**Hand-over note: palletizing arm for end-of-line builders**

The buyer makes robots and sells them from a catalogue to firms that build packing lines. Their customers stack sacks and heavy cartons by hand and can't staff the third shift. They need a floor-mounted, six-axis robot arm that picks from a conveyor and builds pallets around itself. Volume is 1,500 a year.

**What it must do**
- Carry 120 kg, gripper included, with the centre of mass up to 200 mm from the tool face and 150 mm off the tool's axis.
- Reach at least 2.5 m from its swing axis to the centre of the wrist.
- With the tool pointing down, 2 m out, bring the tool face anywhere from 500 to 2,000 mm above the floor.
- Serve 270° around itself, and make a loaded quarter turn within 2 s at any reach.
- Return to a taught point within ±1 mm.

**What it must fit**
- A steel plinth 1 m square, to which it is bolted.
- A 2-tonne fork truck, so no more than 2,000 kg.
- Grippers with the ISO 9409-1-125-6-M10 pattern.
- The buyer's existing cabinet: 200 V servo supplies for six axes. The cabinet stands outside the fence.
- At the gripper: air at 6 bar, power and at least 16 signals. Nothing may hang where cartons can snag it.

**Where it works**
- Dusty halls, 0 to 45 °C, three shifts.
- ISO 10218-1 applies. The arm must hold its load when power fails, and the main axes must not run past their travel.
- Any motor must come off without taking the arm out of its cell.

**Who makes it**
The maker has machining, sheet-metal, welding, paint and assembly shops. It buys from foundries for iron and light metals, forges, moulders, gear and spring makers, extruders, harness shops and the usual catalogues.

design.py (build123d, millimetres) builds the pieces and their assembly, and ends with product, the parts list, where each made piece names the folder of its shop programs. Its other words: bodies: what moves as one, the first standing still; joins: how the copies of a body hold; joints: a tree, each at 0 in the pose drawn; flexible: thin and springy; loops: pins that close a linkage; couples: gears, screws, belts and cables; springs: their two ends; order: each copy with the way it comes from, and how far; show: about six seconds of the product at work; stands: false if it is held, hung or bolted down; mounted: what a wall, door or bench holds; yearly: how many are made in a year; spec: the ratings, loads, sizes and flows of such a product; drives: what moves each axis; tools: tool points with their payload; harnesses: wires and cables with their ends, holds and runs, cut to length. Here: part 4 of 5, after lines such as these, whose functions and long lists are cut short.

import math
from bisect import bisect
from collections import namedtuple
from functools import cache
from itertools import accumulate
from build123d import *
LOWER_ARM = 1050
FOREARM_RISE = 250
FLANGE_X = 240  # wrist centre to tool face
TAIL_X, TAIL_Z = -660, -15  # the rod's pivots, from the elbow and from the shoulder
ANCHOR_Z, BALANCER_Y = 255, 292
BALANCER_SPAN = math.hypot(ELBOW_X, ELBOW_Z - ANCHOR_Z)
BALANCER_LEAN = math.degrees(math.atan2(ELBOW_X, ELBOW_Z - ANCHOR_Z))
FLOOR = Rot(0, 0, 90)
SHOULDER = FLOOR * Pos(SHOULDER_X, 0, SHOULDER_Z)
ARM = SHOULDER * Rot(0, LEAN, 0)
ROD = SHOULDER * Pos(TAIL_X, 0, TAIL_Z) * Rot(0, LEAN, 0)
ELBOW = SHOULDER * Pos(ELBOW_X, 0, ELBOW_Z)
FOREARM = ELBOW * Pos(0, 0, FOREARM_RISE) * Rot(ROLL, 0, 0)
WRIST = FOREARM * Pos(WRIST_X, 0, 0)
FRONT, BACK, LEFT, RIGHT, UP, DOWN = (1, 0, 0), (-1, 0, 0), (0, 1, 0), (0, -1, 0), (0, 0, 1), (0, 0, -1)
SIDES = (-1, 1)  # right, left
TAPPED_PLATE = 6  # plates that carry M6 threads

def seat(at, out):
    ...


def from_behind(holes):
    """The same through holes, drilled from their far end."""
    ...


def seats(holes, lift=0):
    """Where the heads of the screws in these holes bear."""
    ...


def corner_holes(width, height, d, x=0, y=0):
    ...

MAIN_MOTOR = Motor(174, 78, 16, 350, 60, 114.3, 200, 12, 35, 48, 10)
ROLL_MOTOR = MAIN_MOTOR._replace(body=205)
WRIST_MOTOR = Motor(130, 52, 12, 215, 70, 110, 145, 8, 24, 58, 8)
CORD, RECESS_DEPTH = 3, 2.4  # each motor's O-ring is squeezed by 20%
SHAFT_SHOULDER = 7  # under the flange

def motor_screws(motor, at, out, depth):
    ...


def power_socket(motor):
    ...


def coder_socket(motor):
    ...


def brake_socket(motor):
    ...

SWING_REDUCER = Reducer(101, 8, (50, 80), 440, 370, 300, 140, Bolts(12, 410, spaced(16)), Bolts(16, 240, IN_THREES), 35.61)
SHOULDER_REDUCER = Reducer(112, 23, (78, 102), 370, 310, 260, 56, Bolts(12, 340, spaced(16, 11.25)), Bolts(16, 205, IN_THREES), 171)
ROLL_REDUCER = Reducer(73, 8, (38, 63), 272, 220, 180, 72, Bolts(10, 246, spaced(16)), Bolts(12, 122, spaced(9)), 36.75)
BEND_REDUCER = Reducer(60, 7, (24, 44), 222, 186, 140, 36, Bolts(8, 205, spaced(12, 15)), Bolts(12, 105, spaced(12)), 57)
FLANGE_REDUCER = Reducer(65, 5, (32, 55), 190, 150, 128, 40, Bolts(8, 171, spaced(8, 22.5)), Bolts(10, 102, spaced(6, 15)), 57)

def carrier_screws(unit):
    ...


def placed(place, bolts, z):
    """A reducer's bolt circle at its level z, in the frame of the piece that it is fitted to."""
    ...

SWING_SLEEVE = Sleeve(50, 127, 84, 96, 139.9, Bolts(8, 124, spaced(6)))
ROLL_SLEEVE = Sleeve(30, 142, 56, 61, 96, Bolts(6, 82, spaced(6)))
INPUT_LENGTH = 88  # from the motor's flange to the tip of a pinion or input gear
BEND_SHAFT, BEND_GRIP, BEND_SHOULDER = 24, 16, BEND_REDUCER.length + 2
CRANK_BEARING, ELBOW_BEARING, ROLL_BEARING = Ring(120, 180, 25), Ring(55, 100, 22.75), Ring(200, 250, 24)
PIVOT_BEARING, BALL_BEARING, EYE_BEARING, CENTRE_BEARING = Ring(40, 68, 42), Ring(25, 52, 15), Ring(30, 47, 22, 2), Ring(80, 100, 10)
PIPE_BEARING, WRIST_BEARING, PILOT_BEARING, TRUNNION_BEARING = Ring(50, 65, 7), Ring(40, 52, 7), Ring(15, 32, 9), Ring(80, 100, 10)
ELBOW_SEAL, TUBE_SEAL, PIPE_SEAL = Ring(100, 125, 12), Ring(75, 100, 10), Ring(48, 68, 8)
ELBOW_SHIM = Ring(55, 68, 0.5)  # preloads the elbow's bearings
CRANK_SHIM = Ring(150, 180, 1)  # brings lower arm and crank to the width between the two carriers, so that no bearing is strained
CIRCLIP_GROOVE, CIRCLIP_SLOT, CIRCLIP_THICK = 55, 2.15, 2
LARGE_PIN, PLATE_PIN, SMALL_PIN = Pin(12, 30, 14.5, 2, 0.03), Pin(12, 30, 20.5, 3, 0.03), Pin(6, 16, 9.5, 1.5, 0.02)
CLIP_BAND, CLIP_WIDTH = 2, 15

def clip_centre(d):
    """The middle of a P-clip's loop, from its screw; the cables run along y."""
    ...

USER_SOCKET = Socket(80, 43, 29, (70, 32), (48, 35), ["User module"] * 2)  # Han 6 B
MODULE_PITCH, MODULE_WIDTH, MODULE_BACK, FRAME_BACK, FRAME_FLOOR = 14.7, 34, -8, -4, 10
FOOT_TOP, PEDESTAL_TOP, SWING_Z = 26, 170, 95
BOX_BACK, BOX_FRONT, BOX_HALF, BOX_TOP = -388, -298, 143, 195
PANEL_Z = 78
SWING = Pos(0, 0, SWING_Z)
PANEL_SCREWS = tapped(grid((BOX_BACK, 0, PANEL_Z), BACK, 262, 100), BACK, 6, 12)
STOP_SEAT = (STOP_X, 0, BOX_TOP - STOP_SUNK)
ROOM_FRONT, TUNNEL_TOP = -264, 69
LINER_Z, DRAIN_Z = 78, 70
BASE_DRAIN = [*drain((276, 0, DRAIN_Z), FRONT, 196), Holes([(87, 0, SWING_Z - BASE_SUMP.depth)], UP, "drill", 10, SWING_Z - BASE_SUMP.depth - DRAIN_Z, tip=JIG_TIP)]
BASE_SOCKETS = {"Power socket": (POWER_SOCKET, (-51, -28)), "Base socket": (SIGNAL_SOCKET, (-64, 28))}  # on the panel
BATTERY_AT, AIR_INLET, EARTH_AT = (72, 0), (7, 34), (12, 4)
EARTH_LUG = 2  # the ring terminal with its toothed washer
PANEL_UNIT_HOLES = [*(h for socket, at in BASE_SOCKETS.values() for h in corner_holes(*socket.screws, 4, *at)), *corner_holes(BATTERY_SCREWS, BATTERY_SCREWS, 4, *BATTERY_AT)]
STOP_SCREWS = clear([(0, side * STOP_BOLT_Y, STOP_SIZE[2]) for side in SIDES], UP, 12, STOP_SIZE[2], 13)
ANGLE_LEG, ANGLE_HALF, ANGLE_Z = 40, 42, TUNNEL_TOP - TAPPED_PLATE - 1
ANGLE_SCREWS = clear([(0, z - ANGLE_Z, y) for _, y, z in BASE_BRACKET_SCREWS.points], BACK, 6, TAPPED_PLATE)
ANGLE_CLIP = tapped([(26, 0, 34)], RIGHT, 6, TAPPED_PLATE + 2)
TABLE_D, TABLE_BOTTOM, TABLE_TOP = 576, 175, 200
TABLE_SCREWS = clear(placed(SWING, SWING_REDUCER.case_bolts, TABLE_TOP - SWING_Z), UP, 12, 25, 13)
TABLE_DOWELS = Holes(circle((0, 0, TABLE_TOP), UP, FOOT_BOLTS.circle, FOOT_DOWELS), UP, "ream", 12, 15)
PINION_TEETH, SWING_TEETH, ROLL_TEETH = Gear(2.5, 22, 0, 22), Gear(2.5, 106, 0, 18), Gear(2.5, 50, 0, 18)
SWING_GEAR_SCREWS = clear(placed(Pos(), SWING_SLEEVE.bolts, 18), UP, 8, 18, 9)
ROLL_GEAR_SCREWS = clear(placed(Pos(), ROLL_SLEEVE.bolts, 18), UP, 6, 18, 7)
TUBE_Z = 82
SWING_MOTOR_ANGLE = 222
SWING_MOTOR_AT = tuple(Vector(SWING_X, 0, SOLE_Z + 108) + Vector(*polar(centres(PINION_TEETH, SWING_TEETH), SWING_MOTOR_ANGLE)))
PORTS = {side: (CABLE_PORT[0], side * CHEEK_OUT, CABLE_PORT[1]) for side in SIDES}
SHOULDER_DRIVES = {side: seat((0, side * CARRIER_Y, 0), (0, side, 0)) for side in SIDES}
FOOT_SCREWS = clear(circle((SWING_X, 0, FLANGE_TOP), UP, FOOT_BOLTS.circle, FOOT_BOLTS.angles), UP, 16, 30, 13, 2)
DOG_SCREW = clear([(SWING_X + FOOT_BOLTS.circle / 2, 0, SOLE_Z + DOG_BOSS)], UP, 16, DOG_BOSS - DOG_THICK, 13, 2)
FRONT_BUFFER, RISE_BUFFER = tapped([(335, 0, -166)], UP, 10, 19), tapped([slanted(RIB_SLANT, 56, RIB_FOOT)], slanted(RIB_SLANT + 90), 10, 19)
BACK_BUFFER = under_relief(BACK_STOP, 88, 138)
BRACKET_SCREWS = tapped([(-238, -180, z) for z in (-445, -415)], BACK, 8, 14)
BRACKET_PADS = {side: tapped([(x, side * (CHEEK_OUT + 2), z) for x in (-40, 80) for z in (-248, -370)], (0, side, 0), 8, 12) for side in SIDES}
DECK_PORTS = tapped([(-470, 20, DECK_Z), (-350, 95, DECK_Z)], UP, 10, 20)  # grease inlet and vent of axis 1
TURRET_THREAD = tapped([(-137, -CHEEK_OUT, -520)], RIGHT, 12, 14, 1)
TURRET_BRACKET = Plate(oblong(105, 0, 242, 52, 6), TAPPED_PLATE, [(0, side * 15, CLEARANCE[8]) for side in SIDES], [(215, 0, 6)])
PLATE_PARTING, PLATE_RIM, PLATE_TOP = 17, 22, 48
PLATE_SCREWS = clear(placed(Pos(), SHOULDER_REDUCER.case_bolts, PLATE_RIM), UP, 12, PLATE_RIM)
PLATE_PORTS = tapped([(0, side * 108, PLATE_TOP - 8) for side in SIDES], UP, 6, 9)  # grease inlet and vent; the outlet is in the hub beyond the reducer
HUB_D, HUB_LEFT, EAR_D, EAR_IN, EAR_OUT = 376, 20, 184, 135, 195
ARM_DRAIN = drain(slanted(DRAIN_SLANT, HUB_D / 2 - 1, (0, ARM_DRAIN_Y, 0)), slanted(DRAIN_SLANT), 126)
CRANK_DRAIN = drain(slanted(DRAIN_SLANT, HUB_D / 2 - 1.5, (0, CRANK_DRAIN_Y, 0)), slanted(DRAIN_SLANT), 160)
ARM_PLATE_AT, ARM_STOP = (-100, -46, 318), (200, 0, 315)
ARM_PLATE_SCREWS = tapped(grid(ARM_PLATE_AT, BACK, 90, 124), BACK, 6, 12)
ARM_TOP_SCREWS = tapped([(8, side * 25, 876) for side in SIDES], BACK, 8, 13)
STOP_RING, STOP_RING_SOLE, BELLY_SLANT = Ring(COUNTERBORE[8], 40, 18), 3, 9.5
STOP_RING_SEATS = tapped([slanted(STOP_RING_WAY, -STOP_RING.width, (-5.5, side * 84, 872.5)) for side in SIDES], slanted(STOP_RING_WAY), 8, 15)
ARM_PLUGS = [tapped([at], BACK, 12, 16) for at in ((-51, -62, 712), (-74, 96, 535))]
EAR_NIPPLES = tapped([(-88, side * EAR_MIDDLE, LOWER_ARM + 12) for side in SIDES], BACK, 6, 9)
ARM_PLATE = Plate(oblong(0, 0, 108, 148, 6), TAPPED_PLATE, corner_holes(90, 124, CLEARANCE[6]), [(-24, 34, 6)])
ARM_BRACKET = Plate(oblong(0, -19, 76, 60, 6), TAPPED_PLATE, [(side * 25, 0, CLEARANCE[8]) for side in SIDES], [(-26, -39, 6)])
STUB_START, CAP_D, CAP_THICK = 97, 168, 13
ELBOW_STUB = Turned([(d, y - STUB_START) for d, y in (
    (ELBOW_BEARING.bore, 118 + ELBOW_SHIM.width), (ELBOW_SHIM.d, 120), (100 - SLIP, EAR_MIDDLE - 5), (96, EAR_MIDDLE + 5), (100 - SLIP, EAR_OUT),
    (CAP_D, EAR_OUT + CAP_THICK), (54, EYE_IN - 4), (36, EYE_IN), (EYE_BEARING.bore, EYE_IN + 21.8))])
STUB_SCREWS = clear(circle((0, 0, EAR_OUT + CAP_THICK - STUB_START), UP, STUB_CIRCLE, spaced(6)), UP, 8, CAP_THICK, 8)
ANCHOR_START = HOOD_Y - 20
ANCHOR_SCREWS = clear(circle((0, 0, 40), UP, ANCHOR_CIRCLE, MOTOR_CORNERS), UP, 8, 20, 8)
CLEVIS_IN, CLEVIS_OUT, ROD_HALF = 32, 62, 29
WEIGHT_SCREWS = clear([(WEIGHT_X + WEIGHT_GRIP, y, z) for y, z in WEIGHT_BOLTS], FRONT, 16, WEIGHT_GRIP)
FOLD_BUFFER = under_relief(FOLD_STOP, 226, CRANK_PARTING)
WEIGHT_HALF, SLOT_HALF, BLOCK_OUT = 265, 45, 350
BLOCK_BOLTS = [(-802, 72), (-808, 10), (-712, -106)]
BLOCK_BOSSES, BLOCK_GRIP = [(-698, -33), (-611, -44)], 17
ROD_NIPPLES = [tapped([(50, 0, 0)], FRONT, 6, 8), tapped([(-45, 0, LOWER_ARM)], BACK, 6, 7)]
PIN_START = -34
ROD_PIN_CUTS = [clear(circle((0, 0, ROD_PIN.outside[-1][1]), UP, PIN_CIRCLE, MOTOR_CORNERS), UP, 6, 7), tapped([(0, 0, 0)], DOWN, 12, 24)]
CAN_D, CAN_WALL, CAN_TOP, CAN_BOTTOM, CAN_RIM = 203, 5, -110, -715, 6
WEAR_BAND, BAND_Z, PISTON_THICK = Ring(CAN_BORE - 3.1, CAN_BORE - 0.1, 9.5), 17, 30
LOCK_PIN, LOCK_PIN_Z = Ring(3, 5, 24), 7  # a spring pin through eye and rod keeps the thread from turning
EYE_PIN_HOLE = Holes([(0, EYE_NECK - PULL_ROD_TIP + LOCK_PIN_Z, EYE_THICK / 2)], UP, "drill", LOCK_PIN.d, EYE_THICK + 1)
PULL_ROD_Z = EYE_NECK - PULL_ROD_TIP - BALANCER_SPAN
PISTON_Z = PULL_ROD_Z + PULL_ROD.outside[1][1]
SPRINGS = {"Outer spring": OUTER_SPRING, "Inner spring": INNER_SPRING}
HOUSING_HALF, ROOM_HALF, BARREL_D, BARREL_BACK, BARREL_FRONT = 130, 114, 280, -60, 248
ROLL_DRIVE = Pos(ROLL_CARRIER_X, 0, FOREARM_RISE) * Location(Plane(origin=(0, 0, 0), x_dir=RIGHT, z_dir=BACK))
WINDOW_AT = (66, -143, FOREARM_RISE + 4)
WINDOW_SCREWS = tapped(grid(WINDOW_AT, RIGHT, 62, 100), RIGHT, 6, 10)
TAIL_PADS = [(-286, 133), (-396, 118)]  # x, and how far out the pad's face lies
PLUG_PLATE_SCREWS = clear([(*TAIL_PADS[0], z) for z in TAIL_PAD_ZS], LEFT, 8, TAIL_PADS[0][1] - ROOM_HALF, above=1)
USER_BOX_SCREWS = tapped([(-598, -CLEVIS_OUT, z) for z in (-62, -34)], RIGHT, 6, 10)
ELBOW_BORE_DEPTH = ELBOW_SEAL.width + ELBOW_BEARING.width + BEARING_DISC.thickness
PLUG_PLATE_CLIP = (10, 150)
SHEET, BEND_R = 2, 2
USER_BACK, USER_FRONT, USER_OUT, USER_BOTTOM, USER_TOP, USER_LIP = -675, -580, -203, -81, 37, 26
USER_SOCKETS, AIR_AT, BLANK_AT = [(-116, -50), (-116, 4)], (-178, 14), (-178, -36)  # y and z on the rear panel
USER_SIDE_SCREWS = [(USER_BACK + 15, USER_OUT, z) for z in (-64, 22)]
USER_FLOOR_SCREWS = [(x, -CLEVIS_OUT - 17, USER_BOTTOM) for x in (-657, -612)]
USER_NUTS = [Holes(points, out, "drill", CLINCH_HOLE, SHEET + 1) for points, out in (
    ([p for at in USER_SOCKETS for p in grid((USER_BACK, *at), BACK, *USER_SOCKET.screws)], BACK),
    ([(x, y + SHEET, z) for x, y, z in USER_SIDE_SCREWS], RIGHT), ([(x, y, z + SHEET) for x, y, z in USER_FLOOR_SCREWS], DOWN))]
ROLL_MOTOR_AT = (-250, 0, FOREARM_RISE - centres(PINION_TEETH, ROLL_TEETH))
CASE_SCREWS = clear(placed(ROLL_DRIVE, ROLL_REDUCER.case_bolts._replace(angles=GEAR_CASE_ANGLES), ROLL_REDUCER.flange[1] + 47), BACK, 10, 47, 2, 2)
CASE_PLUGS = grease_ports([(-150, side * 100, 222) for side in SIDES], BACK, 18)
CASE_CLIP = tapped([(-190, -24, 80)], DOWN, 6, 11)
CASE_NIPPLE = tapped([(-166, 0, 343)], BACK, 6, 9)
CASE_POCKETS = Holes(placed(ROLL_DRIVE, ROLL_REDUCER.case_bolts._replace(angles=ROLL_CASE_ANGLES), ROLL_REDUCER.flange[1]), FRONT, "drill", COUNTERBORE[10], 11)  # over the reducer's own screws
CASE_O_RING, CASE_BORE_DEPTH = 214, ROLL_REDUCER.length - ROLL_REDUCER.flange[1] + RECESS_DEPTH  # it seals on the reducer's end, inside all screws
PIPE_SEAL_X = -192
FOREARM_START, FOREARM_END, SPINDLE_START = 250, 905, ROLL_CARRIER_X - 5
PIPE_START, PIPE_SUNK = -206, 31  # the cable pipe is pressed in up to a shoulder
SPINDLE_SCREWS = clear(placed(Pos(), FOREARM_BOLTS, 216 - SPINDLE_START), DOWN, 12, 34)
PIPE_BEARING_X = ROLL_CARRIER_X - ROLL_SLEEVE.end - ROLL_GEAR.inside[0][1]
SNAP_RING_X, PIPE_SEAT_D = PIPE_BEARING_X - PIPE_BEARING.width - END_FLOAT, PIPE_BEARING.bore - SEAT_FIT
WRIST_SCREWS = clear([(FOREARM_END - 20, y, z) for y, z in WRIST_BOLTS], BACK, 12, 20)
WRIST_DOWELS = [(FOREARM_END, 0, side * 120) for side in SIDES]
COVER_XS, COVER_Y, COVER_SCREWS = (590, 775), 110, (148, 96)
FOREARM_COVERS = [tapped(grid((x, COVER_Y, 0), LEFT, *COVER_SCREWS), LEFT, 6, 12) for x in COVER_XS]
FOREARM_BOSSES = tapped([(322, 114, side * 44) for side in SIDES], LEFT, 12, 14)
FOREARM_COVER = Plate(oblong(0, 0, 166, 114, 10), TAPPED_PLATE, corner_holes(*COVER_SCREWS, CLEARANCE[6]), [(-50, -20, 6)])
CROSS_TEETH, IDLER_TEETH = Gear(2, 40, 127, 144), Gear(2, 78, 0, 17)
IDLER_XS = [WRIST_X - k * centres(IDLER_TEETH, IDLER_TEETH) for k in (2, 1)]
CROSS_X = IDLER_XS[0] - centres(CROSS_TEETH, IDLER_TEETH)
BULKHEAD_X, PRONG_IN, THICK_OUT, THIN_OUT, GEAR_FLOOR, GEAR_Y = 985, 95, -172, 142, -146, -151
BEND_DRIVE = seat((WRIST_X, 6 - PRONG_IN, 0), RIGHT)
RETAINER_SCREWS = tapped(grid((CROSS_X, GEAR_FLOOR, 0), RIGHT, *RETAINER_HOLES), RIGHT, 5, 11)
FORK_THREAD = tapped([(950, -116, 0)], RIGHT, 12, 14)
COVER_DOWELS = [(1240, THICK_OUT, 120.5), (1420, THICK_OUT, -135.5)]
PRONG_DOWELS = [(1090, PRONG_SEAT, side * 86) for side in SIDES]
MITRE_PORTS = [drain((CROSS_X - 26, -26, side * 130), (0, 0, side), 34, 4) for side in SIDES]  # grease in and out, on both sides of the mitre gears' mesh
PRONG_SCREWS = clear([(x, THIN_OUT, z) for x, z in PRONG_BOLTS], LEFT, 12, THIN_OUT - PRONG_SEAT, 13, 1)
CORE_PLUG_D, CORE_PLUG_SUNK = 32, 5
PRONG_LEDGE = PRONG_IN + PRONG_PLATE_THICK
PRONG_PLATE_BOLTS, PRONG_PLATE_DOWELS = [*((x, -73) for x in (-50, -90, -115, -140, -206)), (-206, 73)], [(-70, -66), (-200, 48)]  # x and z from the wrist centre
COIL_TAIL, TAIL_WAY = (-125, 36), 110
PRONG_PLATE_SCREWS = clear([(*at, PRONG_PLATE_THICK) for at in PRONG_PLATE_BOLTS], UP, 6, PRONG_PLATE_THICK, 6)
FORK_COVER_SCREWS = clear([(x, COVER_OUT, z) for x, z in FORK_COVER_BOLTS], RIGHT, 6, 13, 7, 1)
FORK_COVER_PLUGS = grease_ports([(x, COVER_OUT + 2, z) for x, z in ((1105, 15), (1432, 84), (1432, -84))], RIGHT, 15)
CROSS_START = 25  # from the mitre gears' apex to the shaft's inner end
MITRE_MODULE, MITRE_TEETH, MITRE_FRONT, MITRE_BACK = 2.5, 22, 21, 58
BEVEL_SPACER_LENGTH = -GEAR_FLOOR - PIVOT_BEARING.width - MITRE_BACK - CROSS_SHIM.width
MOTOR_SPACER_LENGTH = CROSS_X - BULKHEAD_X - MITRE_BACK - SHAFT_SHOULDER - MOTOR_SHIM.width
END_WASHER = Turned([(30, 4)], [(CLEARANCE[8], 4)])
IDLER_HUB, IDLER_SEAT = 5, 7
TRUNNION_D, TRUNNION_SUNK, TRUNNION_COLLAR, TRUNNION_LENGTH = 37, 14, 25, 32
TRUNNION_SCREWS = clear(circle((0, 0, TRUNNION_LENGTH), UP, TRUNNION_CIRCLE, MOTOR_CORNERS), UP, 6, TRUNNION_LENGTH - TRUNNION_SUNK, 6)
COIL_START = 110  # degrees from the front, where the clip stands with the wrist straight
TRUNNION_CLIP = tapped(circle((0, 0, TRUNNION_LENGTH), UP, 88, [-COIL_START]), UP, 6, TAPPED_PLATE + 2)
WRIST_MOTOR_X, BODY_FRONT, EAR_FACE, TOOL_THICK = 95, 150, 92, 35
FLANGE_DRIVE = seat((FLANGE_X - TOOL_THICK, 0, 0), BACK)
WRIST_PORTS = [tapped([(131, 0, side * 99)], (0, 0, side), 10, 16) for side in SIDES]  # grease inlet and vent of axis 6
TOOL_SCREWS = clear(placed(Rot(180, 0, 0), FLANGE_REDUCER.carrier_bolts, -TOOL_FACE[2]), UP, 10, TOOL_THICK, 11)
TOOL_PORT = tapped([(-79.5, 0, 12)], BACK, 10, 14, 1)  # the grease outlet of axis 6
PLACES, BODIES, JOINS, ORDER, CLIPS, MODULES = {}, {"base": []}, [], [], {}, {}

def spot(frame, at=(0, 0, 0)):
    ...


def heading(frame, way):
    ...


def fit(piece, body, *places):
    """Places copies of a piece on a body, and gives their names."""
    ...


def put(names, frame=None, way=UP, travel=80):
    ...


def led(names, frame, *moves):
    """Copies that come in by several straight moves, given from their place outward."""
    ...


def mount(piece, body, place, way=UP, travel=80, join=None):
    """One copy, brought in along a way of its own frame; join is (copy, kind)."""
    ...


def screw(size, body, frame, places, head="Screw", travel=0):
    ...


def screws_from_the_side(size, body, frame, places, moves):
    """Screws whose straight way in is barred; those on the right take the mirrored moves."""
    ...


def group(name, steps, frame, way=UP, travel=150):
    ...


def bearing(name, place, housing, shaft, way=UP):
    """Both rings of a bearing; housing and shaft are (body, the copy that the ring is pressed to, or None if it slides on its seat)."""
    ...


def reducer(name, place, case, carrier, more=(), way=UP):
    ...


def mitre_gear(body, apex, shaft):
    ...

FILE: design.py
def motor(name, sizes, axis, body, place, turn, gear, gear_screw, flange_screws, coder="pulse coder"):
    """A motor is given its gear on the bench, and then goes into its seat."""
    rotor, shaft = f"{axis} rotor", place * Rot(0, 0, turn)
    steps = [put([*(c for part in ("stator", "brake", coder) for c in fit(f"{name} motor {part}", body, place)), *fit(f"{name} motor rotor", rotor, shaft)])]
    key = [mount("Key", rotor, shaft * Pos(0, 0, -sizes.reach), FRONT, 20)] if sizes is WRIST_MOTOR else []
    if gear_screw:
        steps += [*key, mount(gear, rotor, shaft * Pos(0, 0, -INPUT_LENGTH * (gear == "Pinion")), DOWN), screw(gear_screw, rotor, shaft, [seat((0, 0, -INPUT_LENGTH), DOWN)])]
    else:
        shoulder = shaft * seat((0, 0, -SHAFT_SHOULDER), DOWN)
        steps += [mount("Motor spacer", rotor, shoulder), mount("Motor shim", rotor, shoulder * Pos(0, 0, MOTOR_SPACER_LENGTH)),
                  *key, *mitre_gear(rotor, shaft * Pos(0, 0, BULKHEAD_X - CROSS_X), steps[0]["put"][-1])]
    seal = [mount(f"O-ring {math.ceil(sizes.pilot)}", body, place * Pos(0, 0, -RECESS_DEPTH / 2), UP, 200 if sizes is WRIST_MOTOR else 80)]
    unit, heads = group(f"{axis} motor", steps, place), seats(motor_screws(sizes, (0, 0, sizes.flange), UP, 0))
    if sizes is ROLL_MOTOR:  # it comes down between the walls of the tail
        return [*seal, unit[0], led(unit[1]["put"], ELBOW, (-INPUT_LENGTH - 10, 0, 0), (0, 0, 400)),
                *screws_from_the_side(flange_screws, body, ELBOW, [ELBOW.inverse() * place * p for p in heads], [(-40, 0, 0), (0, 28, 0), (0, 0, 400)])]
    return [*seal, *unit, screw(flange_screws, body, place, heads)]


def plug_places(sizes, place, *ways):
    """ways: those in which the cables leave the power, coder and brake plugs."""
    return [place * Location(Plane(origin=at(sizes), x_dir=way, z_dir=RIGHT)) for at, way in zip((power_socket, coder_socket, brake_socket), ways)]


def plugs(body, places):
    return [mount(piece, body, place, UP, 15) for piece, place in zip(("Power plug", "Coder plug", "Brake plug"), places)]


def modules(socket, frame, copy, body, *names):
    """The modules that snap side by side into one copy of a socket's frame."""
    steps, place = [], PLACES[frame][copy - 1]
    for k, piece in enumerate(socket.modules):
        at = place * Pos((k - (len(socket.modules) - 1) / 2) * MODULE_PITCH, 0, 0)
        steps.append(mount(piece, body, at, DOWN, 40, (f"{frame}-{copy}", "snap")))
        MODULES.update({name: (steps[-1]["put"][0], at) for name in names[k:k + 1]})
    return steps


def clip(name, d, body, foot, spacer=0, length=10, travel=20):
    """A cable clip, on a spacer if the cables are to run clear of the wall."""
    place = foot * Pos(0, 0, spacer)
    steps = [mount(f"Spacer {spacer}", body, foot, UP, 20)] if spacer else []
    steps.append(mount(f"Cable clip {d}", body, place, UP, travel))
    CLIPS[name] = {"by": steps[-1]["put"][0], "at": spot(place, clip_centre(d)), "along": heading(place, LEFT)}
    return [*steps, screw(f"M6x{length}", body, place, [Pos(0, 0, CLIP_BAND)], "Screw" if spacer else "Button screw", spacer + travel)]


def drain_plug(body, frame, outlet):
    return mount("Drain plug", body, frame * seats(outlet[0], -1)[0], UP, 20)


def dowels(pin, body, frame, points, out, into):
    """A round and a diamond pin, pressed into one piece; the diamond's lands stand across the line between the two."""
    across = Vector(out).cross(Vector(points[1]) - Vector(points[0]))
    pieces = {LARGE_PIN: ("Dowel", "Diamond pin"), PLATE_PIN: ("Dowel", "Plate diamond pin"), SMALL_PIN: ("Cover dowel", "Cover diamond pin")}[pin]
    return [mount(piece, body, frame * Location(Plane(origin=at, x_dir=across, z_dir=out)) * Pos(0, 0, -pin.sunk), join=(into, "press")) for piece, at in zip(pieces, points)]


def on_plate(holes, lift):
    return [Pos(x, y, lift) for x, y, _ in holes]


# Base and axis 1
PANEL = FLOOR * Location(Plane(origin=(BOX_BACK, 0, PANEL_Z), x_dir=RIGHT, z_dir=BACK))
SWING_INPUT = FLOOR * SWING * Rot(0, 0, SWING_MOTOR_ANGLE)
SWING_MOTOR = SHOULDER * Pos(*SWING_MOTOR_AT)
BRACKET = SHOULDER * seat((-238, -180, -430), BACK)
PLUGS = {1: plug_places(MAIN_MOTOR, SWING_MOTOR, FRONT, FRONT, (1, 0, 1.5))}
ORDER += [
    put(fit("Base", "base", FLOOR)), drain_plug("base", FLOOR, BASE_DRAIN), mount("Base liner", "base", FLOOR * Pos(0, 0, LINER_Z), join=("Base-1", "press")),
    mount("Tube seal", "base", FLOOR * Pos(0, 0, SWING_Z - TUBE_SEAL.width), join=("Base-1", "press")),
    reducer("Swing", FLOOR * SWING, "turret", "base", fit("Swing reducer input", "J1 centre gear", SWING_INPUT)),
    screw("M16x110", "base", FLOOR * SWING, seats(carrier_screws(SWING_REDUCER))),
    mount("Swing gear", "J1 centre gear", SWING_INPUT * Pos(0, 0, SWING_SLEEVE.end)),
    screw("M8x20", "J1 centre gear", SWING_INPUT * Pos(0, 0, SWING_SLEEVE.end), seats(SWING_GEAR_SCREWS)),
    bearing("Centre bearing", SWING_INPUT * Pos(0, 0, SWING_SLEEVE.end + 8), ("J1 centre gear", "Swing gear-1"), ("turret", None)),
    mount("Table", "turret", FLOOR), screw("M12x35", "turret", FLOOR, seats(TABLE_SCREWS)),
    *dowels(LARGE_PIN, "turret", FLOOR, TABLE_DOWELS.points, UP, "Table-1"),
    *group("turret", [put(fit("Turret", "turret", SHOULDER)), mount("Cable tube", "turret", FLOOR * Pos(0, 0, TUBE_Z), DOWN, join=("Turret-1", "press"))], FLOOR, UP, 200),
    screw("M16x40", "turret", SHOULDER, seats(FOOT_SCREWS), travel=1100),
    mount("Stop dog", "turret", FLOOR * Pos(0, 0, TABLE_TOP), FRONT), screw("M16x50", "turret", SHOULDER, seats(DOG_SCREW), travel=1100),
    *(mount("Grease screw", "turret", SHOULDER * at, UP, 20) for at in seats(DECK_PORTS)),
    *(mount("Grommet", "turret", SHOULDER * seat(PORTS[side], (0, side, 0)), join=("Turret-1", "press")) for side in SIDES),
    mount("Turret bracket", "turret", BRACKET, UP, 20), screw("M8x16", "turret", SHOULDER, seats(BRACKET_SCREWS, TAPPED_PLATE)),
    screw("M8x10", "turret", SHOULDER, seats(BRACKET_PADS[-1])), mount("Thread plug", "turret", SHOULDER * seats(TURRET_THREAD)[0]),
    *motor("Main", MAIN_MOTOR, "J1", "turret", SWING_MOTOR, SWING_MOTOR_ANGLE + 180 + 180 / PINION_TEETH.teeth, "Pinion", "M8x60", "M12x30"),
    *(mount("Buffer", "turret", SHOULDER * seats(holes)[0], UP, 30) for holes in (FRONT_BUFFER, RISE_BUFFER, BACK_BUFFER)),
    mount("Stop block", "base", FLOOR * Pos(*STOP_SEAT), UP, 20), screw("M12x40", "base", FLOOR * Pos(*STOP_SEAT), seats(STOP_SCREWS))]

# Shoulder. The crank's bearing is pressed onto it on the bench, by its inner ring. With the arm's hub on the anvil, a split spacer under the crank
# then pushes the outer ring home onto the shim, and is drawn out sideways between the two hubs.
crank_bearing = SHOULDER * seat((0, HUB_LEFT - CRANK_BEARING.width, 0), LEFT)
ORDER += group("lower arm and crank", [
    put(fit("Lower arm", "lower arm", ARM)), drain_plug("lower arm", ARM, ARM_DRAIN),
    *(mount("Stop ring", "lower arm", ARM * at, UP, 30) for at in seats(STOP_RING_SEATS)), screw("M8x16", "lower arm", ARM, seats(STOP_RING_SEATS, STOP_RING_SOLE)),
    mount("Crank shim", "lower arm", crank_bearing * Pos(0, 0, -CRANK_SHIM.width)),
    *group("crank with bearing", [
        put(fit("Crank", "crank", SHOULDER)), bearing("Crank bearing", crank_bearing, ("lower arm", "Lower arm-1"), ("crank", "Crank-1"), DOWN),
        drain_plug("crank", SHOULDER, CRANK_DRAIN), mount("Buffer", "crank", SHOULDER * seats(FOLD_BUFFER)[0], UP, 30)], SHOULDER, LEFT, 200)], FLOOR, UP, 700)
for axis, side, link, frame in ((2, -1, "lower arm", ARM), (3, 1, "crank", SHOULDER)):
    drive, turned_drive = SHOULDER * SHOULDER_DRIVES[side], frame * SHOULDER_DRIVES[side]
    plate = drive * Pos(0, 0, SHOULDER_REDUCER.flange[1]) * Rot(0, 0, 90 + 90 * side)
    PLUGS[axis] = plug_places(MAIN_MOTOR, plate * Pos(0, 0, PLATE_TOP), DOWN, (side, 0, -0.4), (side, 0, 0))
    ORDER += [
        put(fit("Shoulder reducer case", "turret", drive) + fit("Shoulder reducer carrier", link, turned_drive), drive, UP, 220),
        screw("M16x120", link, turned_drive, seats(carrier_screws(SHOULDER_REDUCER))),
        mount("Motor plate", "turret", plate, UP, 120), screw("M12x70", "turret", plate, seats(PLATE_SCREWS)),
        *(mount(piece, "turret", plate * at) for piece, at in zip(("Grease nipple", "Vent plug"), seats(PLATE_PORTS))),
        *motor("Main", MAIN_MOTOR, f"J{axis}", "turret", plate * Pos(0, 0, PLATE_TOP), 0, "Shoulder reducer input", "M8x60", "M12x35")]

# Elbow and parallel rod
steps = [put(fit("Elbow housing", "elbow housing", ELBOW))]
for side in SIDES:
    face = ELBOW * seat((0, side * HOUSING_HALF, 0), (0, side, 0))
    steps += [mount("Bearing disc", "elbow housing", face * Pos(0, 0, -ELBOW_BORE_DEPTH)),
              mount("Elbow bearing outer ring", "elbow housing", face * Pos(0, 0, -ELBOW_SEAL.width - ELBOW_BEARING.width), join=("Elbow housing-1", "press")),
              mount("Elbow seal", "elbow housing", face * Pos(0, 0, -ELBOW_SEAL.width), join=("Elbow housing-1", "press"))]
ORDER += group("elbow housing", steps, FLOOR, UP, 400)
for k, side in enumerate(SIDES, 1):
    stub = ARM * seat((0, side * STUB_START, LOWER_ARM), (0, side, 0))
    shimmed = stub * Pos(0, 0, ELBOW_STUB.outside[0][1] - ELBOW_SHIM.width)
    ORDER += [*group(f"elbow stub {k}", [
        put(fit("Elbow stub", "lower arm", stub)), mount("Shim", "lower arm", shimmed, DOWN),
        mount("Elbow bearing inner ring", "lower arm", shimmed * Pos(0, 0, -ELBOW_BEARING.width), DOWN, join=(f"Elbow stub-{k}", "press"))], stub, UP, 120),
        screw("M8x20", "lower arm", stub, seats(STUB_SCREWS))]
PIVOTS = ((0, SHOULDER, "crank"), (LOWER_ARM, ELBOW, "elbow housing"))
steps = [put(fit("Rod", "rod", ROD)), *(mount("Grease nipple", "rod", ROD * seats(port)[0]) for port in ROD_NIPPLES)]
for k, (z, _, link) in enumerate(PIVOTS, 1):
    eye = ROD * seat((0, -PIVOT_BEARING.width / 2, z), LEFT)
    steps += [bearing("Pivot bearing", eye, ("rod", "Rod-1"), (link, f"Rod pin-{k}")),
              mount("Wide seal", "rod", ROD * seat((0, ROD_HALF, z), RIGHT), DOWN, join=("Rod-1", "press")),
              mount("Narrow seal", "rod", ROD * seat((0, -ROD_HALF, z), LEFT), DOWN, join=("Rod-1", "press"))]
ORDER += [{"group": "rod", "steps": steps}, led(["@rod"], SHOULDER, (230, 0, 0), (0, 0, -110), (0, -500, 0))]
for _, frame, link in PIVOTS:
    pin, cap = (frame * seat((TAIL_X, y, TAIL_Z), LEFT) for y in (PIN_START, -PIVOT_BEARING.width / 2 - 40))
    ORDER += [mount("Rod pin", link, pin, UP, 120), screw("M6x16", link, pin, seats(ROD_PIN_CUTS[0])),
              mount("Pin cap", link, cap, DOWN), screw("M12x35", link, cap, [seat((0, 0, 13), DOWN)])]
ORDER += [mount("Counterweight", "crank", SHOULDER, BACK, 600), *screws_from_the_side("M16x50", "crank", SHOULDER, seats(WEIGHT_SCREWS), [(240, 0, 0), (0, 600, 0)])]
for piece, side in (("Right block", -1), ("Left block", 1)):
    ORDER += [mount(piece, "crank", SHOULDER, (0, side, 0)), screw("M16x40", "crank", SHOULDER, [seat((x, side * (WEIGHT_HALF + BLOCK_GRIP), z), (0, side, 0)) for x, z in BLOCK_BOLTS])]

# Forearm and axis 4
spindle, roll = FOREARM * seat((SPINDLE_START, 0, 0), FRONT), ELBOW * ROLL_DRIVE
roll_input, roll_motor = roll * Rot(0, 0, 270), ELBOW * Location(Plane(origin=ROLL_MOTOR_AT, x_dir=RIGHT, z_dir=BACK))
PLUGS[4] = plug_places(ROLL_MOTOR, roll_motor, DOWN, (-0.9, 0, -1))
ORDER += [
    *group("forearm", [
        put(fit("Spindle", "forearm", spindle)), mount("Cable pipe", "forearm", FOREARM * seat((PIPE_START, 0, 0), FRONT), DOWN, join=("Spindle-1", "press")),
        mount("Pipe liner", "forearm", FOREARM * seat((PIPE_START, 0, 0), BACK), join=("Cable pipe-1", "press")),
        bearing("Roll bearing", FOREARM * seat((FOREARM_START - ROLL_BEARING.width, 0, 0), FRONT), ("elbow housing", None), ("forearm", "Spindle-1")),
        mount("Forearm", "forearm", FOREARM, FRONT), screw("M12x55", "forearm", spindle, seats(SPINDLE_SCREWS))], ELBOW, FRONT, 500),
    reducer("Roll", roll, "elbow housing", "forearm", fit("Roll reducer input", "J4 centre gear", roll_input)),
    screw("M12x80", "forearm", roll, seats(carrier_screws(ROLL_REDUCER))),
    screw("M10x40", "elbow housing", ELBOW, [seat(at, BACK) for at in CASE_POCKETS.points]),
    mount("Roll gear", "J4 centre gear", roll_input * Pos(0, 0, ROLL_SLEEVE.end)), screw("M6x20", "J4 centre gear", roll_input * Pos(0, 0, ROLL_SLEEVE.end), seats(ROLL_GEAR_SCREWS)),
    bearing("Pipe bearing", FOREARM * seat((PIPE_BEARING_X, 0, 0), BACK), ("J4 centre gear", "Roll gear-1"), ("forearm", None)),
    mount("Snap ring", "forearm", FOREARM * seat((SNAP_RING_X, 0, 0), BACK), UP, 40, ("Cable pipe-1", "snap")),
    *group("gear case", [
        put(fit("Gear case", "elbow housing", ELBOW)), mount("Pipe seal", "elbow housing", ELBOW * seat((PIPE_SEAL_X - PIPE_SEAL.width, 0, FOREARM_RISE), FRONT), UP, 130, ("Gear case-1", "press")),
        mount(f"O-ring {CASE_O_RING}", "elbow housing", roll * Pos(0, 0, ROLL_REDUCER.length + RECESS_DEPTH / 2), DOWN),
        *(mount("Grease plug", "elbow housing", ELBOW * at, UP, 20) for at in seats(CASE_PLUGS)),
        mount("Grease nipple", "elbow housing", ELBOW * seats(CASE_NIPPLE)[0], UP, 20)], ELBOW, BACK, 130),
    screw("M10x90", "elbow housing", ELBOW, seats(CASE_SCREWS)),
    *motor("Roll", ROLL_MOTOR, "J4", "elbow housing", roll_motor, 90 + 180 / PINION_TEETH.teeth, "Pinion", "M8x60", "M12x35"),
    mount("Barrel cover", "elbow housing", ELBOW * seat(WINDOW_AT, RIGHT)), screw("M6x10", "elbow housing", ELBOW, seats(WINDOW_SCREWS, 3), "Button screw"),
    *dowels(LARGE_PIN, "forearm", FOREARM, WRIST_DOWELS, FRONT, "Forearm-1")]

# Wrist
cross, bend, flange = FOREARM * seat((CROSS_X, 0, 0), RIGHT), FOREARM * BEND_DRIVE, WRIST * FLANGE_DRIVE
half_tooth = Rot(0, 0, 180 / IDLER_TEETH.teeth)
tool, trunnion = WRIST * seat((FLANGE_X - TOOL_THICK - 4, 0, 0), FRONT), WRIST * seat((0, EAR_FACE - TRUNNION_SUNK, 0), LEFT)
prong_plate, bend_gear = WRIST * seat((0, PRONG_LEDGE, 0), RIGHT), WRIST * seat((0, GEAR_Y, 0), RIGHT) * half_tooth
JOINS.append(["Trunnion-1", "Wrist body-1", "press"])
steps = [
    put(fit("Fork", "forearm", FOREARM)),
    *group("cross shaft", [
        put(fit("Cross shaft", "J5 cross shaft", cross * Pos(0, 0, CROSS_START))), mount("Retainer", "forearm", cross * Pos(0, 0, -GEAR_FLOOR), DOWN, 140),
        bearing("Pivot bearing", cross * Pos(0, 0, -GEAR_FLOOR - PIVOT_BEARING.width), ("forearm", "Fork-1"), ("J5 cross shaft", "Cross shaft-1"), DOWN),
        mount("Cross shim", "J5 cross shaft", cross * Pos(0, 0, MITRE_BACK + BEVEL_SPACER_LENGTH), DOWN, 100),
        mount("Bevel spacer", "J5 cross shaft", cross * Pos(0, 0, MITRE_BACK), DOWN), mount("Key", "J5 cross shaft", cross * Pos(0, 0, CROSS_START), FRONT, 20),
        *mitre_gear("J5 cross shaft", cross, "Cross shaft-1")], cross, UP, 170),
    screw("M5x10", "forearm", FOREARM, seats(RETAINER_SCREWS, 3), "Button screw"),
    *motor("Wrist", WRIST_MOTOR, "J5", "forearm", FOREARM * seat((BULKHEAD_X, 0, 0), BACK), 180 / MITRE_TEETH, "Mitre gear", None, "M8x25"),
    *dowels(LARGE_PIN, "forearm", FOREARM, PRONG_DOWELS, LEFT, "Fork-1"),

    *group("wrist body", [
        put(fit("Wrist body", "wrist body", WRIST)), *(mount("Grease screw", "wrist body", WRIST * seats(port, -3)[0], UP, 20) for port in WRIST_PORTS),
        *group("trunnion", [
            put(fit("Trunnion", "wrist body", trunnion)),
            bearing("Trunnion bearing", trunnion * Pos(0, 0, TRUNNION_COLLAR - TRUNNION_BEARING.width), ("forearm", None), ("wrist body", "Trunnion-1"), DOWN),
            mount("Prong plate", "forearm", prong_plate)], trunnion, UP, 40),
        screw("M6x20", "wrist body", trunnion, seats(TRUNNION_SCREWS)),
        mount("Trunnion liner", "wrist body", trunnion * Pos(0, 0, TRUNNION_LENGTH), join=("Trunnion-1", "press")),
        reducer("Flange", flange, "wrist body", "tool flange", way=DOWN),
        screw("M8x30", "wrist body", flange, [seat(at, DOWN) for at in placed(Pos(), FLANGE_REDUCER.case_bolts, FLANGE_REDUCER.flange[0] + 9)]),
        *motor("Wrist", WRIST_MOTOR, "J6", "wrist body", WRIST * seat((WRIST_MOTOR_X, 0, 0), BACK), 0, "Flange reducer input", "M8x50", "M8x25", "sealed coder"),
        mount("Tool flange", "tool flange", tool), screw("M10x40", "tool flange", tool, seats(TOOL_SCREWS)),
        mount("Grease screw", "tool flange", tool * seats(TOOL_PORT)[0], UP, 20),
        *clip("trunnion", 8, "wrist body", trunnion * seats(TRUNNION_CLIP)[0] * Rot(0, 0, 152 - COIL_START), 0, 8),
        *clip("prong", 8, "forearm", prong_plate * seat((*COIL_TAIL, 0), DOWN) * Rot(0, 0, -100), 18, 30),
        *group("thin prong", [
            put(fit("Thin prong", "forearm", FOREARM)),
            mount("Trunnion cap", "forearm", WRIST * seat((0, THIN_OUT - CORE_PLUG_SUNK, 0), LEFT), join=("Thin prong-1", "press")),
            *dowels(PLATE_PIN, "forearm", prong_plate, PRONG_PLATE_DOWELS, UP, "Thin prong-1")], WRIST, LEFT, 80),
        screw("M6x16", "forearm", prong_plate, seats(PRONG_PLATE_SCREWS))], WRIST, LEFT, 300),
    *group("bend reducer", [
        put(reducer("Bend", bend, "forearm", "wrist body", fit("Bend reducer input", "J5 input", bend * half_tooth))["put"]),
        bearing("Pilot bearing", bend * Pos(0, 0, -PILOT_BEARING.width), ("wrist body", None), ("J5 input", "Bend reducer input-1"), DOWN)], bend, UP, 220),
    screw("M12x65", "wrist body", bend, seats(carrier_screws(BEND_REDUCER))),
    screw("M8x35", "forearm", bend, [Pos(*at) for at in placed(Pos(), BEND_REDUCER.case_bolts, BEND_REDUCER.flange[1])]),
    screw("M12x40", "forearm", FOREARM, seats(PRONG_SCREWS)),
    *group("bend gear", [put(fit("Bend gear", "J5 input", bend_gear)),
                         bearing("Wrist bearing", WRIST * seat((0, THICK_OUT, 0), RIGHT), ("forearm", None), ("J5 input", "Bend gear-1"))], bend_gear),
    mount("End washer", "J5 input", bend_gear * Pos(0, 0, BEND_GRIP)), screw("M8x20", "J5 input", bend_gear, [Pos(0, 0, BEND_GRIP + END_WASHER.outside[0][1])])]
for k, (x, turn) in enumerate(zip(IDLER_XS, (half_tooth, Pos())), 1):
    idler, name = FOREARM * seat((x, GEAR_Y - 2, 0), RIGHT) * turn, f"J5 idler {k}"
    steps += [*group(name, [put(fit("Idler", name, idler * Pos(0, 0, -IDLER_SEAT))), bearing("Ball bearing", idler, (name, f"Idler-{k}"), ("forearm", f"Idler stud-{k}"), DOWN),
                            mount("Circlip", name, idler * Pos(0, 0, -CIRCLIP_THICK), DOWN, 20, (f"Idler-{k}", "snap"))], idler),
              mount("Idler stud", "forearm", idler * Pos(0, 0, -11)), screw("M8x35", "forearm", idler, [Pos(0, 0, 9)])]
steps += [
    *dowels(SMALL_PIN, "forearm", FOREARM, COVER_DOWELS[::-1], RIGHT, "Fork-1"),  # the round pin is the one beside the cover's bearing
    mount("Wave washer", "forearm", WRIST * seat((0, THICK_OUT - WRIST_BEARING.width, 0), RIGHT)),
    mount("Fork cover", "forearm", FOREARM, RIGHT), screw("M6x16", "forearm", FOREARM, seats(FORK_COVER_SCREWS)),
    *(mount("Grease plug", "forearm", FOREARM * at) for at in seats(FORK_COVER_PLUGS)), mount("Thread plug", "forearm", FOREARM * seats(FORK_THREAD)[0]),
    *(drain_plug("forearm", FOREARM, port) for port in MITRE_PORTS)]
ORDER += [*group("wrist", steps, FOREARM, FRONT, 260), *screws_from_the_side("M12x40", "forearm", FOREARM, seats(WRIST_SCREWS), [(-45, 0, 0), (0, 600, 0)])]

# Balancers. A press holds the springs down while a can is closed, and it is hung with the lower arm upright
CANS = {}
for k, side in enumerate(SIDES, 1):
    can, out = ELBOW * Pos(0, side * BALANCER_Y, 0) * Rot(0, BALANCER_LEAN, 0) * Rot(0, 0, 90 + 90 * side), (0, side, 0)
    shell, rod, anchor = f"balancer can {k}", f"balancer rod {k}", SHOULDER * seat((0, side * ANCHOR_START, ANCHOR_Z), out)
    lug, eye = can * Rot(90, 0, 0), can * Pos(0, 0, -BALANCER_SPAN) * Rot(90, 0, 0)
    CANS[k] = can
    ORDER += [mount("Anchor stub", "turret", anchor), screw("M8x25", "turret", anchor, seats(ANCHOR_SCREWS)), *group(f"balancer {k}", [
        put(fit("Can tube", shell, can * Pos(0, 0, CAN_BOTTOM + CAN_RIM))),
        mount("Can foot", shell, can * Pos(0, 0, CAN_BOTTOM), DOWN, join=(f"Can tube-{k}", "weld")),  # MAG welds
        mount("Guide bush", shell, can * Pos(0, 0, CAN_BOTTOM + 2), DOWN, join=(f"Can foot-{k}", "press")),
        *(mount(piece, shell, can * Pos(0, 0, spring.foot), UP, 620) for piece, spring in SPRINGS.items()),
        *group(f"piston {k}", [put(fit("Pull rod", rod, can * Pos(0, 0, PULL_ROD_Z))), mount("Piston", rod, can * Pos(0, 0, PISTON_Z)),
                               mount("Piston nut", rod, can * Pos(0, 0, PISTON_Z + PISTON_THICK)),
                               {**put(fit("Wear band", rod, can * Pos(0, 0, PISTON_Z + BAND_Z + 0.1))), "in_place": "wound"}], can, UP, 760),
        *group(f"can head {k}", [put(fit("Can head", shell, can * Pos(0, 0, CAN_TOP - 6 - CAN_RIM))), mount("Can lug", shell, lug, LEFT, join=(f"Can head-{k}", "weld"))], can),
        mount("Grease nipple", shell, can * Pos(0, -80, CAN_TOP)), mount("Rod eye", rod, eye, RIGHT),
        mount("Lock pin", rod, eye * seats(EYE_PIN_HOLE, -LOCK_PIN.width - 0.5)[0], join=(f"Rod eye-{k}", "press")),
        bearing("Eye bearing", lug * Pos(0, 0, -EYE_BEARING.width / 2), (shell, f"Can lug-{k}"), ("lower arm", f"Elbow stub-{k}")),
        bearing("Eye bearing", eye * Pos(0, 0, -EYE_BEARING.width / 2), (rod, f"Rod eye-{k}"), ("turret", f"Anchor stub-{k}"))], FLOOR, out)]
    JOINS.append([f"Can head-{k}", f"Can tube-{k}", "weld"])
    for link, place in (("lower arm", lug), ("turret", eye)):
        ORDER += [mount("Stub washer", link, place * Pos(0, 0, EYE_BEARING.width / 2)), screw("M10x20", link, place, [Pos(0, 0, EYE_BEARING.width / 2 + 5)], "Button screw")]

# The user box and the small fittings; after them the cables are laid
user_panel = ELBOW * seat((USER_BACK, 0, 0), BACK)
user_box = [put(fit("User box", "elbow housing", ELBOW)),
            *(mount("Clinch nut", "elbow housing", ELBOW * at, UP, 8, ("User box-1", "press")) for holes in USER_NUTS for at in seats(from_behind(holes)))]
ORDER += [
    *(mount("Grease nipple", "lower arm", ARM * at, UP, 20) for at in seats(EAR_NIPPLES)), *(mount("Thread plug", "lower arm", ARM * seats(holes)[0], UP, 20) for holes in ARM_PLUGS),
    *(mount("Thread plug", "forearm", FOREARM * at) for at in seats(FOREARM_BOSSES)),
    *group("user box", user_box, ELBOW, RIGHT, 80), screw("M6x10", "elbow housing", ELBOW, seats(USER_BOX_SCREWS, SHEET), "Button screw"),
    *(mount("User socket", "elbow housing", user_panel * Pos(y, -z, 0)) for y, z in USER_SOCKETS),
    screw("M4x8", "elbow housing", user_panel, [at for y, z in USER_SOCKETS for at in on_plate(corner_holes(*USER_SOCKET.screws, 4, y, -z), 4)], "Button screw"),
    mount("Blanking cap", "elbow housing", user_panel * Pos(BLANK_AT[0], -BLANK_AT[1], 0), join=("User box-1", "snap")),
    mount("Air elbow", "elbow housing", user_panel * Pos(AIR_AT[0], -AIR_AT[1], 0) * Rot(0, 0, 180)),
    mount("Bulkhead nut", "elbow housing", ELBOW * seat((USER_BACK + SHEET, *AIR_AT), FRONT), UP, 20)]

# The harnesses come finished and tested from the bench, and their plugs go on once they are laid
plug_plate = ELBOW * seat((TAIL_PADS[0][0], ROOM_HALF, 0), RIGHT)
ORDER += [
    *(step for axis in (1, 2, 3) for step in plugs("turret", PLUGS[axis])),
    led(fit("Coder plug", "elbow housing", PLUGS[4][1]), ELBOW, (0, 0, -60), (100, 0, -110), (0, 700, 0)),
    led(fit("Power plug", "elbow housing", PLUGS[4][0]), ELBOW, (0, 0, -110), (45, 0, -50), (0, 700, 0)),
    *modules(USER_SOCKET, "User socket", 1, "elbow housing", "tool power"), *modules(USER_SOCKET, "User socket", 2, "elbow housing", "tool signal 1", "tool signal 2"),
    *group("plug plate", [put(fit("Plug plate", "elbow housing", plug_plate)),
                          *clip("roll", 10, "elbow housing", plug_plate * Pos(*PLUG_PLATE_CLIP, TAPPED_PLATE) * Rot(0, 0, 180), 0, 8)], ELBOW, UP, 300),
    screw("M8x25", "elbow housing", ELBOW, seats(PLUG_PLATE_SCREWS))]

# Each clip is now closed round the cables; those on a bracket or cover while that is held before its opening
arm_plate, arm_bracket = ARM * seat(ARM_PLATE_AT, BACK), ARM * seat((8, 0, 876), BACK)
angle = FLOOR * seat((ROOM_FRONT - TAPPED_PLATE, 0, ANGLE_Z), RIGHT)
ORDER += [
    {"group": "base bracket", "steps": [put(fit("Base bracket", "base", angle)),
                                        *clip("base", 40, "base", angle * Location(Plane(origin=ANGLE_CLIP.points[0], x_dir=DOWN, z_dir=RIGHT)), 0, 8)]},
    led(["@base bracket"], FLOOR, (-46, 0, 0), (0, 0, 22), (-200, 0, 0)), screw("M6x16", "base", angle, seats(ANGLE_SCREWS), travel=200),
    *clip("turret", 40, "turret", BRACKET * on_plate(TURRET_BRACKET.taps, TAPPED_PLATE)[0] * Rot(0, 0, 180), 0, 8),
    *group("arm bracket", [put(fit("Arm bracket", "lower arm", arm_bracket)),
                           *clip("arm top", 30, "lower arm", arm_bracket * seat((*ARM_BRACKET.taps[0][:2], 0), DOWN), 22, 30)], arm_bracket, UP, 260),
    screw("M8x16", "lower arm", ARM, seats(ARM_TOP_SCREWS, TAPPED_PLATE), travel=260),
    *clip("elbow", 30, "elbow housing", ELBOW * Location(Plane(origin=CASE_CLIP.points[0], x_dir=LEFT, z_dir=DOWN)), travel=300),
    *group("arm plate", [put(fit("Arm plate", "lower arm", arm_plate)), *clip("arm foot", 30, "lower arm", arm_plate * seat((*ARM_PLATE.taps[0][:2], 0), DOWN), 0, 8)], arm_plate, UP, 50),
    screw("M6x16", "lower arm", ARM, seats(ARM_PLATE_SCREWS, TAPPED_PLATE), "Button screw")]
for x, holes, turn, name, d, spacer in zip(COVER_XS, FOREARM_COVERS, (0, 180), ("forearm", "wrist"), (10, 8), (72, 22)):
    cover = FOREARM * seat((x, COVER_Y, 0), LEFT) * Rot(0, 0, turn)
    foot = cover * Location(Plane(origin=(*FOREARM_COVER.taps[0][:2], 0), x_dir=LEFT, z_dir=DOWN))
    ORDER += [*group(f"{name} cover", [put(fit("Forearm cover", "forearm", cover)), *clip(name, d, "forearm", foot, spacer, spacer + CLIP_BAND + TAPPED_PLATE)], cover, UP, 120),
              screw("M6x16", "forearm", FOREARM, seats(holes, TAPPED_PLATE), "Button screw")]
ORDER += [
    mount("User box lid", "elbow housing", ELBOW, RIGHT, 160),
    screw("M4x6", "elbow housing", ELBOW, [seat(at, RIGHT) for at in USER_SIDE_SCREWS], "Button screw"),
    screw("M4x6", "elbow housing", ELBOW, [seat(at, DOWN) for at in USER_FLOOR_SCREWS], "Button screw"),
    *group("panel", [
        put(fit("Connector panel", "base", PANEL)), mount("Air union", "base", PANEL * Pos(*AIR_INLET, TAPPED_PLATE)), mount("Bulkhead nut", "base", PANEL * seat((*AIR_INLET, 0), DOWN)),
        *(mount(piece, "base", PANEL * Pos(*at, TAPPED_PLATE)) for piece, (_, at) in BASE_SOCKETS.items()), mount("Battery case", "base", PANEL * Pos(*BATTERY_AT, TAPPED_PLATE)),
        screw("M4x10", "base", PANEL, on_plate(PANEL_UNIT_HOLES, TAPPED_PLATE + 4), "Button screw"),
        *(step for (frame, (socket, _)), kind in zip(BASE_SOCKETS.items(), ("power", "signal"))
          for step in modules(socket, frame, 1, "base", *(f"{kind} {k + 1}" for k in range(len(socket.modules))))),
        screw("M6x8", "base", PANEL, [seat((*EARTH_AT, -EARTH_LUG), DOWN)], "Button screw")], PANEL),
    screw("M6x16", "base", FLOOR, seats(PANEL_SCREWS, TAPPED_PLATE), "Button screw")]


# ---------------------------------------------------------------- wiring
# Supply rails. The cabinet is left out; it holds their breakers and fuses, its stop circuit cuts the amplifiers and the brake supply, and the brakes close.
#   200 V three-phase, one amplifier an axis -> power socket -> U, V, W, PE of each motor cable. At 1 N m/A the rated torques take
#     23 A (axis 1), 30 A (2, 3), 12 A (4) and 7 A (5, 6); the peaks, up to three times that, last under a second
#   90 V DC from the brake relays -> power socket -> BK+, BK- of each motor cable: 0.5 A a brake
#   5 V DC from the axis control board -> signal socket -> each pulse coder's screened cable, with its two serial pairs: 0.3 A a coder, 3% lost to the last
#   6 V DC from the four cells in the base -> signal socket -> the same cables: under 1 mA, keeps the counts
#   earth -> the leading earth contact of the power socket's frame -> 10 mm2 -> the panel's earth screw and, by its bare seat, the base; the moving links through their motors' PE cores
#   24 V DC, signals and 6 bar air for the tool -> both sockets and the air union -> the user box
# The arm harness runs from the base to the motors of axes 1 to 4, the user box and two plugs in the elbow housing. It is laid from the turret: its modules go
# down the cable tube, its angle plugs out through the ports and up the lower arm. Its single motor cores and screened signal cables are torsion types, and lie loose and greased through axis 1.
# From the elbow on, fine single wires and a thin screened quad for each coder take their place; these bear 720 degrees a metre each way.
MOTOR_CABLES = {1: (6, 23), 2: (10, 30), 3: (10, 30), 4: (2.5, 12), 5: (1, 7), 6: (1, 7)}  # mm2, amps
MOTOR_CORES = {"U": "red", "V": "white", "W": "black", "PE": "green-yellow", "BK+": "brown", "BK-": "blue"}
CODER_CORES = {"SD": "white", "SDN": "brown", "REQ": "green", "REQN": "yellow", "5V": "red", "0V": "black", "6V": "pink", "0VB": "grey"}


def motor_cores(axis):
    """Net, pin at the motor, colour and amps."""
    amps = [MOTOR_CABLES[axis][1]] * 3 + [0, 0.5, 0.5]
    return [(f"J{axis}_{net}", k, colour, amps[k - 1]) for k, (net, colour) in enumerate(MOTOR_CORES.items(), 1)]


def coder_cores(axis):
    return [(f"J{axis}_{net}", k, *((f"{colour} 0.5 mm2", 0.3) if net in ("5V", "0V") else (colour, 0.01))) for k, (net, colour) in enumerate(CODER_CORES.items(), 1)]


def cable(kind, start, end, cores, before, after=0, more=()):
    """before, after: how many pins lie ahead of its own at its two ends."""
    return {"kind": kind, "from": start, "to": end, "cores": [*([net, str(before + k), str(after + k), colour, amps] for net, k, colour, amps in cores), *more]}


def coder_module(axis):
    """Two coders share a module of the signal socket."""
    return f"signal {(axis + 1) // 2}", 8 * (1 - axis % 2)


def coder_cable(axis):
    """Screens end on the plugs' shells. Those of axes 5 and 6 pass their plastic plug pairs by a drain core."""
    start, before = coder_module(axis)
    end, after = (f"coder {axis}", 0) if axis < 5 else ("wrist coders", 10 * axis - 50)
    drain_core = [[f"J{axis}_SCREEN", str(12 + axis), str(after + 9), "clear", 0]] * (axis > 4)
    return cable(f"{8 + len(drain_core)}x0.25 screened twisted-pair torsion robot cable", start, end, coder_cores(axis), before, after, drain_core)


def fine_wires(axis, power, coder):
    """The single wires of a wrist motor; power and coder are (the end that they start from, the pins ahead of theirs)."""
    return [*([net, f"{power[0]}.{power[1] + k}", f"motor {axis}.{k}", f"AWG{18 if k < 5 else 22} PTFE flex 600 V {colour}", amps] for net, k, colour, amps in motor_cores(axis)),
            *([net, f"{coder[0]}.{coder[1] + k}", f"coder {axis}.{k}", f"AWG{20 if k < 7 else 24} PTFE flex {colour.split()[0]}", amps] for net, k, colour, amps in coder_cores(axis)[4:])]


def coder_quad(axis, start, before):
    cores = [*coder_cores(axis)[:4], (f"J{axis}_SCREEN", 9, "clear", 0)]
    return {**cable("5x0.14 screened twisted PTFE torsion robot cable", start, f"coder {axis}", cores, before), "d": 2.8}  # a star quad with its drain


def end(on, by, frame, at, out, **more):
    return {"on": on, "by": by, "at": spot(frame, at), "out": heading(frame, out), **more}


def covered(cover, *via):
    return {"via": list(via), "cover": cover}


def spots(frame, *points):
    return [spot(frame, at) for at in points]


def module_end(name):
    copy, place = MODULES[name]
    amps, mm2 = {"Main": (40, 10), "Power": (16, 4), "Signal": (4, 1), "User": (10, 2.5)}[copy.split()[0]]
    return end("User box-1" if "tool" in name else "Connector panel-1", "heavy-duty", place, (0, 0, MODULE_BACK), DOWN, drawn=copy, amps=amps, mm2=mm2, keyed="slot letters and coding pins")


def holds(*names):
    return {name: CLIPS[name] for name in names}


def elbow_plugs(way, mate=None):
    return {name: end("Plug plate-1", by, ELBOW, at, way, row=heading(ELBOW, FRONT), **({"mates": f"{mate}.{name}"} if mate else {})) for name, (by, at) in ELBOW_PLUGS.items()}


def wrist_plugs(way, mate=None):
    return {name: end("Forearm-1", by, FOREARM, at, way, row=heading(FOREARM, UP), after="Bulkhead nut-1", **({"mates": f"{mate}.{name}"} if mate else {}))
            for name, (by, at) in WRIST_PLUGS.items()}


ELBOW_PLUGS = {"wrist motors": ("Mini-Fit 2x6", (-295, 102.5, 75)), "wrist coders": ("Micro-Fit 2x10", (-255, 104, 75))}
WRIST_PLUGS = {"motor 6": ("Mini-Fit 2x3", (682, 89.5, 16)), "coder 6": ("Micro-Fit 2x5", (682, 90, -16))}
ENDS = {
    **{name: module_end(name) for name in MODULES}, **elbow_plugs(DOWN),
    "air in": end("Air union-1", "fitting", PANEL, (*AIR_INLET, TAPPED_PLATE - 14), DOWN),
    "battery": end("Battery case-1", "JST XH 12", PANEL, (BATTERY_AT[0], 24, TAPPED_PLATE - 66), DOWN, row=heading(PANEL, FRONT)),
    "air out": end("Air elbow-1", "fitting", ELBOW, (USER_BACK + 14, *AIR_AT), FRONT)}
